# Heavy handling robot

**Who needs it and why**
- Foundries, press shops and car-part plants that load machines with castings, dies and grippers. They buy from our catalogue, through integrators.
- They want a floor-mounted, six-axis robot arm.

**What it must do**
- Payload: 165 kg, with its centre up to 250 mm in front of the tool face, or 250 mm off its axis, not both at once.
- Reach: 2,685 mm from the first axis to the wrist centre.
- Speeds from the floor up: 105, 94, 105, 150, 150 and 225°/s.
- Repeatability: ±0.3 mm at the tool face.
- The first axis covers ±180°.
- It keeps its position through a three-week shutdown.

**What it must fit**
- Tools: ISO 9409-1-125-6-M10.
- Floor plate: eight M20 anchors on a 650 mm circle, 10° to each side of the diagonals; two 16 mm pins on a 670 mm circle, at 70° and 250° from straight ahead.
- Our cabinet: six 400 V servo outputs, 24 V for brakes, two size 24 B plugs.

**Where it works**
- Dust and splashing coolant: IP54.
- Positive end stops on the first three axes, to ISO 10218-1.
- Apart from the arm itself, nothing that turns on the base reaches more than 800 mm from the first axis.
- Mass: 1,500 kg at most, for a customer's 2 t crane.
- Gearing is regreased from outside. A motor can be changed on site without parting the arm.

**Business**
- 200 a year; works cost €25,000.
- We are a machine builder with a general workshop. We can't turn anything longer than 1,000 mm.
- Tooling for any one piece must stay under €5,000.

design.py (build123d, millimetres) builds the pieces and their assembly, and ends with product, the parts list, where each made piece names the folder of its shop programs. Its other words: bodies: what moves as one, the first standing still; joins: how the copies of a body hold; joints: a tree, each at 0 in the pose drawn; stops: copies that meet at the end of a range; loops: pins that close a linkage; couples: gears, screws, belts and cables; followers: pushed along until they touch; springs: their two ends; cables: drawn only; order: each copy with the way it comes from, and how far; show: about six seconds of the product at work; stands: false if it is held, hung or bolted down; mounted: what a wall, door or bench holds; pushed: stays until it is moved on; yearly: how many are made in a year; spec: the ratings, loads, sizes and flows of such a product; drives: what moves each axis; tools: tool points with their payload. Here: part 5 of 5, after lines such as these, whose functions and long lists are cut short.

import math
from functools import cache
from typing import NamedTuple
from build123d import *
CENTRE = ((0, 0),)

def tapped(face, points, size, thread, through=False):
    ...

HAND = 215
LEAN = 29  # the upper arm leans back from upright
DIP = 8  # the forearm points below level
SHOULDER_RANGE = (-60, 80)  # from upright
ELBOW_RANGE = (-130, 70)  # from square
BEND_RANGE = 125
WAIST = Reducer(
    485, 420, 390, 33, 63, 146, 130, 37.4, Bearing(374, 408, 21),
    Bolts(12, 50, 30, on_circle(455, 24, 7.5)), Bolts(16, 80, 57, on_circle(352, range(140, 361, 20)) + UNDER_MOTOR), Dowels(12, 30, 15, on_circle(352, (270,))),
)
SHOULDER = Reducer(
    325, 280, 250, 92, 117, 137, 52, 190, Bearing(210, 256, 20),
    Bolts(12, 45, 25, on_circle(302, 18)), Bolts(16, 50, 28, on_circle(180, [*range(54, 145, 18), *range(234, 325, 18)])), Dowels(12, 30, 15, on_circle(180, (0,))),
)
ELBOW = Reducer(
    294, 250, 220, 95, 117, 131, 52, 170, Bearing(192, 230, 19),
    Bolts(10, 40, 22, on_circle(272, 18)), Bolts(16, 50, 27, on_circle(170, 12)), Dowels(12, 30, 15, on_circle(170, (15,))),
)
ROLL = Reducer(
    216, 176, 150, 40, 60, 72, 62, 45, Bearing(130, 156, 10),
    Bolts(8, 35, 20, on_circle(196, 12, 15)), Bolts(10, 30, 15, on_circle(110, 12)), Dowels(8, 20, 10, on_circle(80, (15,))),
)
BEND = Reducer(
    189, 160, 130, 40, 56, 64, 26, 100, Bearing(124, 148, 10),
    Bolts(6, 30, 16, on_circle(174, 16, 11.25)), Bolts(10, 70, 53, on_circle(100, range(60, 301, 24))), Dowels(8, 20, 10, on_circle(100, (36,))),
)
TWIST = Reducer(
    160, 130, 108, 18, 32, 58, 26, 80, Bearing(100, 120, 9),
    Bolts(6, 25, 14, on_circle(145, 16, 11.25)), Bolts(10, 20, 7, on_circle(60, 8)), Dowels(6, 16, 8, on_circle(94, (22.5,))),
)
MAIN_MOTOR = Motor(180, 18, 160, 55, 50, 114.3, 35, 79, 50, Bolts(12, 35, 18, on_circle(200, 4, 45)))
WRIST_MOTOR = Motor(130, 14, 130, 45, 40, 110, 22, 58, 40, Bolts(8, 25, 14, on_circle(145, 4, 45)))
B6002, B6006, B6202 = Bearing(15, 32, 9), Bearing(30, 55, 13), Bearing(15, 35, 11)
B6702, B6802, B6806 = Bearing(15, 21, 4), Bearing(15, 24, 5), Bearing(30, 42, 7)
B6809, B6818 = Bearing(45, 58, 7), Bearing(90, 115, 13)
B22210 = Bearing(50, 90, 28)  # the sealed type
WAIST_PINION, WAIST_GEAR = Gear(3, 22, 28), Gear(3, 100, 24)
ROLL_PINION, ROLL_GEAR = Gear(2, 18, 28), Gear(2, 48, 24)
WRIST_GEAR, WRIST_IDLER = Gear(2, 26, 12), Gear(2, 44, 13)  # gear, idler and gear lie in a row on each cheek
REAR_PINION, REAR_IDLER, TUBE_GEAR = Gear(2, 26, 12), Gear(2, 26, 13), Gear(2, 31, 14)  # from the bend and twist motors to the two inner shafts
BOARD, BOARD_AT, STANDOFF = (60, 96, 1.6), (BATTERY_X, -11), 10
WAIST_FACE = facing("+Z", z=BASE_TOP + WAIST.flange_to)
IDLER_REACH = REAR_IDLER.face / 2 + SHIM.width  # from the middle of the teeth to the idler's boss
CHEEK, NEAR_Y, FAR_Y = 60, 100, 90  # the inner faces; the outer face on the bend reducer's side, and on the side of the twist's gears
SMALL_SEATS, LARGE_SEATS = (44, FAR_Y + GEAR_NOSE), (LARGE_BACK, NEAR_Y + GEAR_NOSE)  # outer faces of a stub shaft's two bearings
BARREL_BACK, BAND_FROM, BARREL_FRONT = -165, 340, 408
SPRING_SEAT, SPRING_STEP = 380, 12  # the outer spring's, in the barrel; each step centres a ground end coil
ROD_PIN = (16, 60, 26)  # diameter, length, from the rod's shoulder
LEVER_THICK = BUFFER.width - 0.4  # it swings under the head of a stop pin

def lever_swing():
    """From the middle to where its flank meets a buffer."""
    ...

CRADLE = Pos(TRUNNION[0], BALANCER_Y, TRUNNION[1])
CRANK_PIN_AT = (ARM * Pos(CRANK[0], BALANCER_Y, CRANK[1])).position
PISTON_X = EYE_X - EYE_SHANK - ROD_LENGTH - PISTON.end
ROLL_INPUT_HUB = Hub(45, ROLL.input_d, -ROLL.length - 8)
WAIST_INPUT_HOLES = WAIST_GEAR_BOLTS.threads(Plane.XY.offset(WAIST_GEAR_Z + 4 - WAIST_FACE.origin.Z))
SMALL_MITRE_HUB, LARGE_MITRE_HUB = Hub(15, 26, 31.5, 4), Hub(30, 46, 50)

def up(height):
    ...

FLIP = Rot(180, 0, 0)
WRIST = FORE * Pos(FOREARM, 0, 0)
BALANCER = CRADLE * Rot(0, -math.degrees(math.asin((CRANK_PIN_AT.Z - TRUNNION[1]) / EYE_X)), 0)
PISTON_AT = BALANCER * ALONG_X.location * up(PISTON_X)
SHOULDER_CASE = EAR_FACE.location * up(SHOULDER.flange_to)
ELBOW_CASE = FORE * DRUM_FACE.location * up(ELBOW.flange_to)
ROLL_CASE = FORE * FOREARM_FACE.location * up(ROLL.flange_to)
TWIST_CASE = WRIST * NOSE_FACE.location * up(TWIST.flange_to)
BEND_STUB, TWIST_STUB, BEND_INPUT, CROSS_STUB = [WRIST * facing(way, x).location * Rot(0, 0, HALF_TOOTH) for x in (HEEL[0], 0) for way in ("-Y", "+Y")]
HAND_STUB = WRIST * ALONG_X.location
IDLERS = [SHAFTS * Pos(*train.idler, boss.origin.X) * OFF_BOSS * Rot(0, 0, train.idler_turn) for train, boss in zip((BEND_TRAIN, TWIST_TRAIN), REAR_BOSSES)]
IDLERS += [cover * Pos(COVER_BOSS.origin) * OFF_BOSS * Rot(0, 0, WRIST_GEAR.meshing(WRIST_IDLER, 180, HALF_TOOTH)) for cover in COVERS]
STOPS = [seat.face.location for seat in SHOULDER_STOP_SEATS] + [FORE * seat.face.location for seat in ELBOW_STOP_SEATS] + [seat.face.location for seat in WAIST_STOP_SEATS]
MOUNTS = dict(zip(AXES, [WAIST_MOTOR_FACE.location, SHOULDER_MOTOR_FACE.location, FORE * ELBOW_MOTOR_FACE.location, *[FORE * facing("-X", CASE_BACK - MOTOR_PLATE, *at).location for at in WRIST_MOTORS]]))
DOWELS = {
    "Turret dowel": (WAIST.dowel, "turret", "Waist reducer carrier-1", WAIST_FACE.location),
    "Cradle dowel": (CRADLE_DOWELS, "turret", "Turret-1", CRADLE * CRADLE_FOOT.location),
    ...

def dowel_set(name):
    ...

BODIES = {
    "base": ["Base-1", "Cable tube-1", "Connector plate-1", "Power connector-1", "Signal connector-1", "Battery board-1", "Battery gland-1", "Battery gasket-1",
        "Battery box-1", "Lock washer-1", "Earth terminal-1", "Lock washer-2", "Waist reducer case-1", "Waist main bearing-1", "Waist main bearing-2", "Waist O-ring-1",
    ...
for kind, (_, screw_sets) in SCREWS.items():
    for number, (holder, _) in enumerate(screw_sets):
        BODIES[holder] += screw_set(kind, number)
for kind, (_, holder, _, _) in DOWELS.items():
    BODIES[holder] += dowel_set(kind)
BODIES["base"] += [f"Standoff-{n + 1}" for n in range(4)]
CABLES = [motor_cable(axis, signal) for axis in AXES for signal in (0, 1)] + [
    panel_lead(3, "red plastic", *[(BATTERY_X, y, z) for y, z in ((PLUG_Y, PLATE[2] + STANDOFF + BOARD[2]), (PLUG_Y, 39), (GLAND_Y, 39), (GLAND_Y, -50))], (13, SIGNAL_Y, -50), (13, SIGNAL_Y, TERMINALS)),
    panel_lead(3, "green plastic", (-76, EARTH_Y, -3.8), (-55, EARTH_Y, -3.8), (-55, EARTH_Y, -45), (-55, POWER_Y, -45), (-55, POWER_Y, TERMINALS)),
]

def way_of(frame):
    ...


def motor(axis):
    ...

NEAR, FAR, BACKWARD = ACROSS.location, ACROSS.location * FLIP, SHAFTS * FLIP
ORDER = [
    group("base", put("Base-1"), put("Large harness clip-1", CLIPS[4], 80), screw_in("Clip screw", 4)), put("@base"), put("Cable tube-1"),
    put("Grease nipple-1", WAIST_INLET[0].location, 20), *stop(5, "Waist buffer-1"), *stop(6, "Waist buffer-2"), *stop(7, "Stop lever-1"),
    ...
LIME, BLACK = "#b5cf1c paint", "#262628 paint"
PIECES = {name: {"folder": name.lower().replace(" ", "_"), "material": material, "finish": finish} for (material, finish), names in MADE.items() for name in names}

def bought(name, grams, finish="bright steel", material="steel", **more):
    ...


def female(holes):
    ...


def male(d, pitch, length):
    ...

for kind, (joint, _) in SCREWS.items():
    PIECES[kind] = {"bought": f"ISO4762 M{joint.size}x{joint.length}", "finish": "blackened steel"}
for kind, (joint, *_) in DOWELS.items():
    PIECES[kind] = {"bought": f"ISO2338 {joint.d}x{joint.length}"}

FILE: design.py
for kind, size, sold_as, (case_g, carrier_g, input_g) in (
    ("Waist", WAIST, "hollow cycloidal reducer, flange 485, 37.4:1, 4900 N m", (26000, 104000, 6000)),
    ("Shoulder", SHOULDER, "cycloidal reducer, flange 325, 190:1, 4900 N m", (20000, 32000, 1700)),
    ("Elbow", ELBOW, "cycloidal reducer, flange 294, 170:1, 4400 N m", (15500, 26000, 1600)),
    ("Roll", ROLL, "hollow cycloidal reducer, flange 216, 45:1, 980 N m, input bored 45 with keyway 14 to DIN 6885-3, and 42 N7 beyond", (5000, 6500, 900)),
    ("Bend", BEND, "cycloidal reducer, flange 189, 100:1, 900 N m", (3000, 4500, 300)),
    ("Twist", TWIST, "cycloidal reducer, flange 160, 80:1, 460 N m", (1950, 3250, 340)),
):
    PIECES[f"{kind} reducer case"] = bought(sold_as, case_g, LIME)
    PIECES[f"{kind} reducer carrier"] = bought(sold_as, carrier_g, threads=[] if size is BEND else female(size.carrier.threads(Plane.XY)))
    PIECES[f"{kind} reducer input"] = bought(sold_as, input_g, threads=female(WAIST_INPUT_HOLES) if size is WAIST else female(ROLL_INPUT_HUB.hole) if size is ROLL else [])
    PIECES[f"{kind} main bearing"] = bought(sold_as, round((size.bearing.outer**2 - size.bearing.bore**2) * size.bearing.width / 200), "ground steel")
    PIECES[f"{kind} O-ring"] = {"bought": f"ORING {size.body_d - 5}x3", "material": "rubber NBR"}
for kind, sold_as, kg in (
    ("Main", "AC servo motor 180, 400 V 5.5 kW, 3000 rpm, 30 N m at stall, with shaft seal, 24 V brake, absolute encoder and thermistor", 26),
    ("Wrist", "AC servo motor 130, 400 V 2 kW, 3000 rpm, 9.5 N m at stall, with shaft seal, 24 V brake, absolute encoder and thermistor", 10),
):
    for part, share in (("stator", 620), ("rotor", 220), ("brake", 135), ("encoder", 25)):
        PIECES[f"{kind} motor {part}"] = bought(sold_as, share * kg, "bright steel" if part == "rotor" else BLACK)
for kind, size, sold_as, grams in (
    ("Bearing 6002", B6002, "ball bearing 6002-2RS", 30), ("Bearing 6006", B6006, "ball bearing 6006-2RS", 116), ("Bearing 6202", B6202, "ball bearing 6202 C4", 45),
    ("Bearing 6702", B6702, "ball bearing 6702-2RS", 4), ("Bearing 6802", B6802, "ball bearing 6802-2RS", 8), ("Bearing 6806", B6806, "ball bearing 6806-2RS", 26),
    ("Bearing 6809", B6809, "ball bearing 6809-2RS", 40), ("Bearing 6818", B6818, "ball bearing 6818 C3", 280), ("Eye bearing", B22210, "sealed spherical roller bearing BS2-2210-2RS", 700),
):
    for part, share in (("outer", 0.75), ("inner", 0.25)):
        PIECES[f"{kind} {part} ring"] = bought(f"{sold_as}, {size.bore} x {size.outer} x {size.width}", share * grams, "ground steel", "bearing steel")
PIECES |= {
    "Small mitre gear": bought("mitre gear, module 2, 24 teeth, carburised, bore 15, keyway", 110, threads=female(SMALL_MITRE_HUB.hole)),
    "Large mitre gear": bought("mitre gear, module 3, 24 teeth, carburised, finish-bored 30 to a shoulder, keyway 8 to DIN 6885-3", 340, threads=female(LARGE_MITRE_HUB.hole)),
    "Motor O-ring": {"bought": "ORING {}x{}".format(*MAIN_MOTOR.o_ring), "material": "rubber NBR"},
    "Wrist motor O-ring": {"bought": "ORING {}x{}".format(*WRIST_MOTOR.o_ring), "material": "rubber NBR"},
    "Set screw M4": {"bought": "ISO4026 M4x5"},
    "Set screw M5": {"bought": "ISO4026 M5x8"},
    "Short key": bought("parallel key DIN6885 A 5 x 5 x 14, steel C45", 2.5),
    "Low key": bought("low parallel key DIN 6885-3 A 8 x 5 x 16, steel C45", 4.5),
    "Long key": bought("low parallel key DIN 6885-3 A 14 x 6 x 28, steel C45", 16.5),
    "Wrist motor key": bought("parallel key DIN6885 A 6 x 6 x 40, steel C45", 11),
    "Main motor key": bought("parallel key DIN6885 A 10 x 8 x 50, steel C45", 30),
    "Rod pin": bought(f"hardened dowel pin ISO 8734 A, {ROD_PIN[0]} m6 x {ROD_PIN[1]}", 94, "ground steel", "bearing steel"),
    "Shim": bought("shim ring 15 x 21 x 0.5, steel, DIN 988", 0.7),
    "Bearing boot": bought("rubber bearing boot for 21 x 4, 22.3 across when free", 0.3, "black rubber", "rubber NBR", flexible=True),
    "Circlip 32": bought("bore circlip DIN 472 32 x 1.2, groove 33.7 x 1.3", 2.3, "blackened steel", "spring steel", flexible=True),
    "Circlip 42": bought("bore circlip DIN 472 42 x 1.75, groove 44.5 x 1.85", 5.4, "blackened steel", "spring steel", flexible=True),
    "Crank circlip": bought("shaft circlip DIN 471 50 x 2, groove 47 x 2.15", 10, "blackened steel", "spring steel", flexible=True),
    "Waist seal": bought("rotary shaft seal 90 x 110 x 12, type A, nbr", 80, "black rubber", "rubber NBR"),
    "Trunnion seal": bought("rotary shaft seal 90 x 110 x 12, type A, nbr", 80, "black rubber", "rubber NBR"),
    "Tube seal": bought("rotary shaft seal 45 x 62 x 8, type A, nbr", 25, "black rubber", "rubber NBR"),
    "Guide bush": bought("wrapped composite bush 50 x 55 x 40", 124, "bronze", "steel strip with bronze and PTFE lining"),
    "Pivot bush": bought("flanged composite bush 40 x 44 x 22", 55, "bronze", "steel strip with bronze and PTFE lining"),
    "Buffer": bought("polyurethane buffer sleeve 35 x 60 x 30, 95 Shore A", 67, "#b5cf1c plastic", "polyurethane"),
    "Waist buffer": bought("polyurethane buffer sleeve 35 x 60 x 30, 95 Shore A, black", 67, "black plastic", "polyurethane"),
    "Cover plug": bought("snap-in plug for a 64 hole in a 6 panel, head 70", 15, "#b5cf1c plastic", "LDPE"),
    "Battery gland": {"bought": "GLAND M12"},
    "Grease nipple": bought("grease nipple M10x1, DIN 71412 A, straight", 6, "zinc steel", threads=male(10, 1, 5.5)),
    "Screw plug": bought("screw plug DIN 908 M10x1", 6, "zinc steel", threads=male(10, 1, 8)),
    "Taper plug": bought("taper screw plug DIN906 M10x1, steel, hexagon socket 5", 4, "zinc steel", threads=male(10, 1, 8)),
    "Harness clip": bought("P-clip 39 mm, band 15 wide, rubber-lined steel, M6", 25, BLACK),
    "Large harness clip": bought("P-clip 59 mm, band 15 wide, rubber-lined steel, M6", 35, BLACK),
    "Power plug": bought("keyed M23 power plug, 6 poles, 630 V 30 A", 70, BLACK, "zinc"),
    "Encoder plug": bought("keyed M17 signal plug, 9 poles, 60 V 3 A", 35, BLACK, "zinc"),
    "Power connector": bought("keyed heavy-duty panel connector size 24 B, 18 poles 690 V 40 A, 12 poles 10 A and earth, IP65, with a potted back shell", 450, "aluminium", "aluminium"),
    "Signal connector": bought("keyed heavy-duty panel connector size 24 B, 64 poles 250 V 10 A, IP65, with a potted back shell", 370, "aluminium", "aluminium"),
    "Earth terminal": bought("ring terminal M5, 6 mm2", 2, "tin", "copper"),
    "Lock washer": bought("toothed lock washer DIN 6798 A 5.3", 0.3, "zinc steel", "spring steel"),
    "Standoff": bought("hexagon standoff M3 x 10, male and female", 2, "brass", "brass", threads=male(3, 0.5, 4) + female(tapped(Plane.XY.offset(STANDOFF), CENTRE, 3, 7))),
}

# The bearings' other rings are push fits, held by a shoulder, circlip, hub or cover, or through the balls.
# Those with both rings tight are bought with more than the normal clearance.
TIGHT_RINGS = {
    "Bearing 6002 inner ring": [f"Small stub shaft-{n}" for n in (1, 1, 2, 2, 3, 3)],
    "Bearing 6006 outer ring": ["Elbow housing-1", "Roll gear-1", "Roll flange-1"],
    "Bearing 6202 inner ring": [f"Idler pin-{n}" for n in (1, 2, 3, 4)],
    "Bearing 6202 outer ring": ["Rear idler-1", "Rear idler-2", "Wrist idler-1", "Wrist idler-2"],
    "Bearing 6806 inner ring": ["Large stub shaft-1"] * 2,
    "Bearing 6809 outer ring": ["Elbow housing-1"],
    "Bearing 6818 outer ring": ["Wrist fork-1"],
    "Bearing 6818 inner ring": ["Wrist trunnion-1"],
    "Eye bearing inner ring": ["Crank pin-1"],
}
# Bought seals, bushes and small pins are sold with their oversize, and drawn at their fitted size
PRESSED = [(f"{kind}-{n + 1}", seat) for kind, seats in TIGHT_RINGS.items() for n, seat in enumerate(seats)] + [
    ("Cable tube-1", "Base-1"), ("Waist seal-1", "Turret-1"), ("Trunnion seal-1", "Wrist fork-1"), ("Crank pin-1", "Upper arm-1"), ("Rod pin-1", "Rod eye-1"),
    ("Rod guide-1", "Balancer barrel-1"), ("Guide bush-1", "Rod guide-1"), ("Guide bush-2", "Rod guide-1"), ("Pivot bush-1", "Balancer barrel-1"), ("Pivot bush-2", "Balancer barrel-1"),
    ("Seal plate-1", "Forearm-1"), ("Seal plate-2", "Forearm-1"), ("Tube seal-1", "Seal plate-1"), ("Tube seal-2", "Seal plate-2"), ("Bearing 6806 outer ring-3", "Roll reducer input-1"),
    *[(f"Idler pin-{n + 1}", seat) for n, seat in enumerate(["Elbow housing-1"] * 2 + ["Bend gear cover-1", "Twist gear cover-1"])],
    *[(f"Stop pin-{n + 1}", seat) for n, seat in enumerate(["Turret-1"] * 2 + ["Elbow housing-1"] * 2 + ["Base-1"] * 3)],
    *[(pin, seat) for kind, (_, _, seat, _) in DOWELS.items() for pin in dowel_set(kind)],
]


def hinge(name, on, frame, moves=None, **more):
    return {"name": name, "type": "hinge", "on": on, "moves": moves or name, "at": list(frame.position), "axis": way_of(frame), **more}


def reduced(follows, drive, ratio):
    return {"follows": follows, "drive": drive, "ratio": ratio, "between": [f"{drive.title()} reducer {part}-1" for part in ("input", "carrier")], "unit": True}


def geared(follows, drive, ratio, *between):
    return {"follows": follows, "drive": drive, "ratio": ratio, "between": list(between)}


def spur(follows, drive, follower, driver, *between):
    return geared(follows, drive, -driver.teeth / follower.teeth, *between)


def driven(axis, rated, peak, speed, **more):
    return {"joint": axis, "by": motor(axis)[0]["put"][:2], "rated": rated, "peak": peak, "speed": speed, "brake": True, **more}


def on_balancer(x):
    return list((BALANCER * Pos(x, 0, 0)).position)


product = {
    "name": "Six-axis industrial robot arm, 165 kg",
    "yearly": 200,
    "pieces": PIECES,
    "bodies": BODIES,
    "joins": [[*pair, "press"] for pair in PRESSED] + [[f"Bearing 6702 inner ring-{n}", "Twist shaft-1", "glue"] for n in (1, 2)] + [["Cover plug-1", "Elbow cover-1", "snap"]],
    # The six ranges are the controller's. Waist, shoulder and elbow have stops beyond them; no cable passes the wrist's axes, which have none.
    "joints": [
        hinge("waist", "base", WAIST_FACE.location, "turret", range=[-180, 180]),
        hinge("shoulder", "turret", SHOULDER_CASE * FLIP, "upper arm", range=[a + LEAN for a in SHOULDER_RANGE]),
        hinge("elbow", "upper arm", ELBOW_CASE * FLIP, "forearm", range=[a - LEAN - DIP for a in ELBOW_RANGE]),
        hinge("roll", "forearm", ROLL_CASE, "wrist", range=[-360, 360]),
        hinge("bend", "wrist", CROSS_STUB, "hand", range=[-BEND_RANGE, BEND_RANGE]),
        hinge("twist", "hand", TWIST_CASE, "flange", range=[-360, 360]),
        hinge("balancer", "turret", CRADLE * FAR),
        hinge("stop lever", "base", STOPS[6] * up(LEVER_THICK / 2), range=[-lever_swing(), lever_swing()]),
        # The rod's range is the stroke that the crank gives it, not the way between two stops
        {"name": "balancer rod", "type": "slide", "on": "balancer", "moves": "balancer rod", "at": on_balancer(BARREL_FRONT), "axis": way_of(PISTON_AT), "range": [-16, 105]},
        hinge("waist input", "turret", WAIST_FACE.location),
        hinge("waist rotor", "turret", MOUNTS["waist"]),
        hinge("shoulder rotor", "turret", MOUNTS["shoulder"]),
        hinge("elbow rotor", "forearm", MOUNTS["elbow"]),
        hinge("roll input", "forearm", ROLL_CASE),
        hinge("roll rotor", "forearm", MOUNTS["roll"] * FLIP),
        hinge("bend input", "wrist", BEND_INPUT * up(NEAR_Y)),
        hinge("bend idler", "wrist", IDLERS[2] * up(IDLER_REACH)),
        hinge("bend stub", "wrist", BEND_STUB * up(LARGE_SEATS[1])),
        hinge("bend tube", "wrist", ROLL_CASE * FLIP),
        hinge("rear bend idler", "forearm", IDLERS[0] * up(IDLER_REACH) * FLIP),
        hinge("bend rotor", "forearm", MOUNTS["bend"]),
        hinge("twist input", "hand", HAND_STUB * up(SMALL_SEATS[1])),
        hinge("cross stub", "hand", CROSS_STUB * up(SMALL_SEATS[1])),
        hinge("twist idler", "wrist", IDLERS[3] * up(IDLER_REACH)),
        hinge("twist stub", "wrist", TWIST_STUB * up(SMALL_SEATS[1])),
        hinge("twist shaft", "wrist", ROLL_CASE * FLIP),
        hinge("rear twist idler", "forearm", IDLERS[1] * up(IDLER_REACH) * FLIP),
        hinge("twist rotor", "forearm", MOUNTS["twist"]),
    ],
    "stops": [{"joint": "stop lever", "at": way * lever_swing(), "between": ["Stop lever-1", f"Waist buffer-{n}"]} for n, way in ((1, 1), (2, -1))],
    "followers": [{"joint": "stop lever", "between": ["Stop lever-1", "Turret-1"], "pushed": True}],
    "loops": [{"between": ["balancer rod", "upper arm"], "at": list(CRANK_PIN_AT), "axis": [0, 1, 0]}],
    # The bend tube, with the twist shaft inside it, runs in bearings of both forearm and wrist; both are hinged on the wrist alone.
    # A turn of the roll adds one turn to each, and a turn of the bend one to the twist's cross stub. The controller makes these up; the couples leave them out
    "couples": [
        reduced("waist input", "waist", WAIST.ratio),
        spur("waist rotor", "waist input", WAIST_PINION, WAIST_GEAR, "Waist pinion-1", "Waist gear-1"),
        reduced("shoulder rotor", "shoulder", SHOULDER.ratio),
        reduced("elbow rotor", "elbow", -ELBOW.ratio),
        reduced("roll input", "roll", ROLL.ratio),
        spur("roll rotor", "roll input", ROLL_PINION, ROLL_GEAR, "Roll pinion-1", "Roll gear-1"),
        reduced("bend input", "bend", -BEND.ratio),
        spur("bend idler", "bend input", WRIST_IDLER, WRIST_GEAR, "Wrist idler-1", "Wrist gear-3"),
        spur("bend stub", "bend idler", WRIST_GEAR, WRIST_IDLER, "Wrist gear-2", "Wrist idler-1"),
        geared("bend tube", "bend stub", -1, "Large mitre gear-1", "Large mitre gear-2"),
        spur("rear bend idler", "bend tube", REAR_IDLER, TUBE_GEAR, "Rear idler-1", "Tube gear-1"),
        spur("bend rotor", "rear bend idler", REAR_PINION, REAR_IDLER, "Bend pinion-1", "Rear idler-1"),
        reduced("twist input", "twist", TWIST.ratio),
        geared("cross stub", "twist input", -1, "Small mitre gear-3", "Small mitre gear-4"),
        spur("twist idler", "cross stub", WRIST_IDLER, WRIST_GEAR, "Wrist idler-2", "Wrist gear-5"),
        spur("twist stub", "twist idler", WRIST_GEAR, WRIST_IDLER, "Wrist gear-4", "Wrist idler-2"),
        geared("twist shaft", "twist stub", -1, "Small mitre gear-1", "Small mitre gear-2"),
        spur("rear twist idler", "twist shaft", REAR_IDLER, WRIST_GEAR, "Rear idler-2", "Wrist gear-1"),
        spur("twist rotor", "rear twist idler", REAR_PINION, REAR_IDLER, "Twist pinion-1", "Rear idler-2"),
    ],
    # Rated: the lesser of the reducer's rating and stall torque x ratio x 0.85. Peak: the reducer's in acceleration.
    "drives": [
        driven("waist", 4300, 12250, 105),
        driven("shoulder", 4840, 12250, 94),  # the balancer adds 3800 N m at full backward lean and 4900 at full forward lean, which leaves the drive 4750 with the load at the tool face and 5150 with it 250 beyond
        driven("elbow", 4300, 11000, 105),
        driven("roll", 950, 2450, 150),
        driven("bend", 900, 2250, 150, **{"with": "roll"}),  # holds the payload with its centre 320 beyond the flange
        driven("twist", 460, 1150, 225, **{"with": "bend"}),  # holds it 280 off the axis; it turns with the roll too
    ],
    "tools": [{"on": "Tool flange-1", "at": list((WRIST * Pos(HAND, 0, 0)).position), "payload_kg": 165}],
    "springs": [
        {"copy": f"{name} spring-1", "from": ["balancer rod", on_balancer(PISTON_X + k * SPRING_STEP)], "to": ["balancer", on_balancer(SPRING_SEAT - k * SPRING_STEP)]}
        for k, name in enumerate(("Outer", "Middle", "Inner"))
    ],
    # Rails, drivers and the cable to each motor, brake and encoder: see the harness above.
    # Between two clips the harness hangs free at waist, shoulder and elbow; each point of these loops is given to one link
    "cables": CABLES,
    "order": ORDER,
    "show": [
        {"move": {"waist": -35, "shoulder": 65, "elbow": -40, "bend": 57}, "seconds": 1.5},
        {"move": {"shoulder": 25, "elbow": -30, "bend": 87}, "seconds": 1},
        {"move": {"waist": 70, "shoulder": 50, "elbow": -50, "roll": 90, "bend": -45, "twist": 180}, "seconds": 2},
        {"move": {"waist": 0, "shoulder": 0, "elbow": 0, "roll": 0, "bend": 0, "twist": 0}, "seconds": 1.5},
    ],
    "stands": False,
    "mounted": ["Base-1"],
    # The harness's way through base and upper arm is open and drains: only sheathed cables, the potted backs of the connectors and the earth screw lie in it.
    "spec": {"grams": 1200000, "volts": 400, "ip": 54, "mates": [["Tool flange-1", "PCD 125"]]},
}
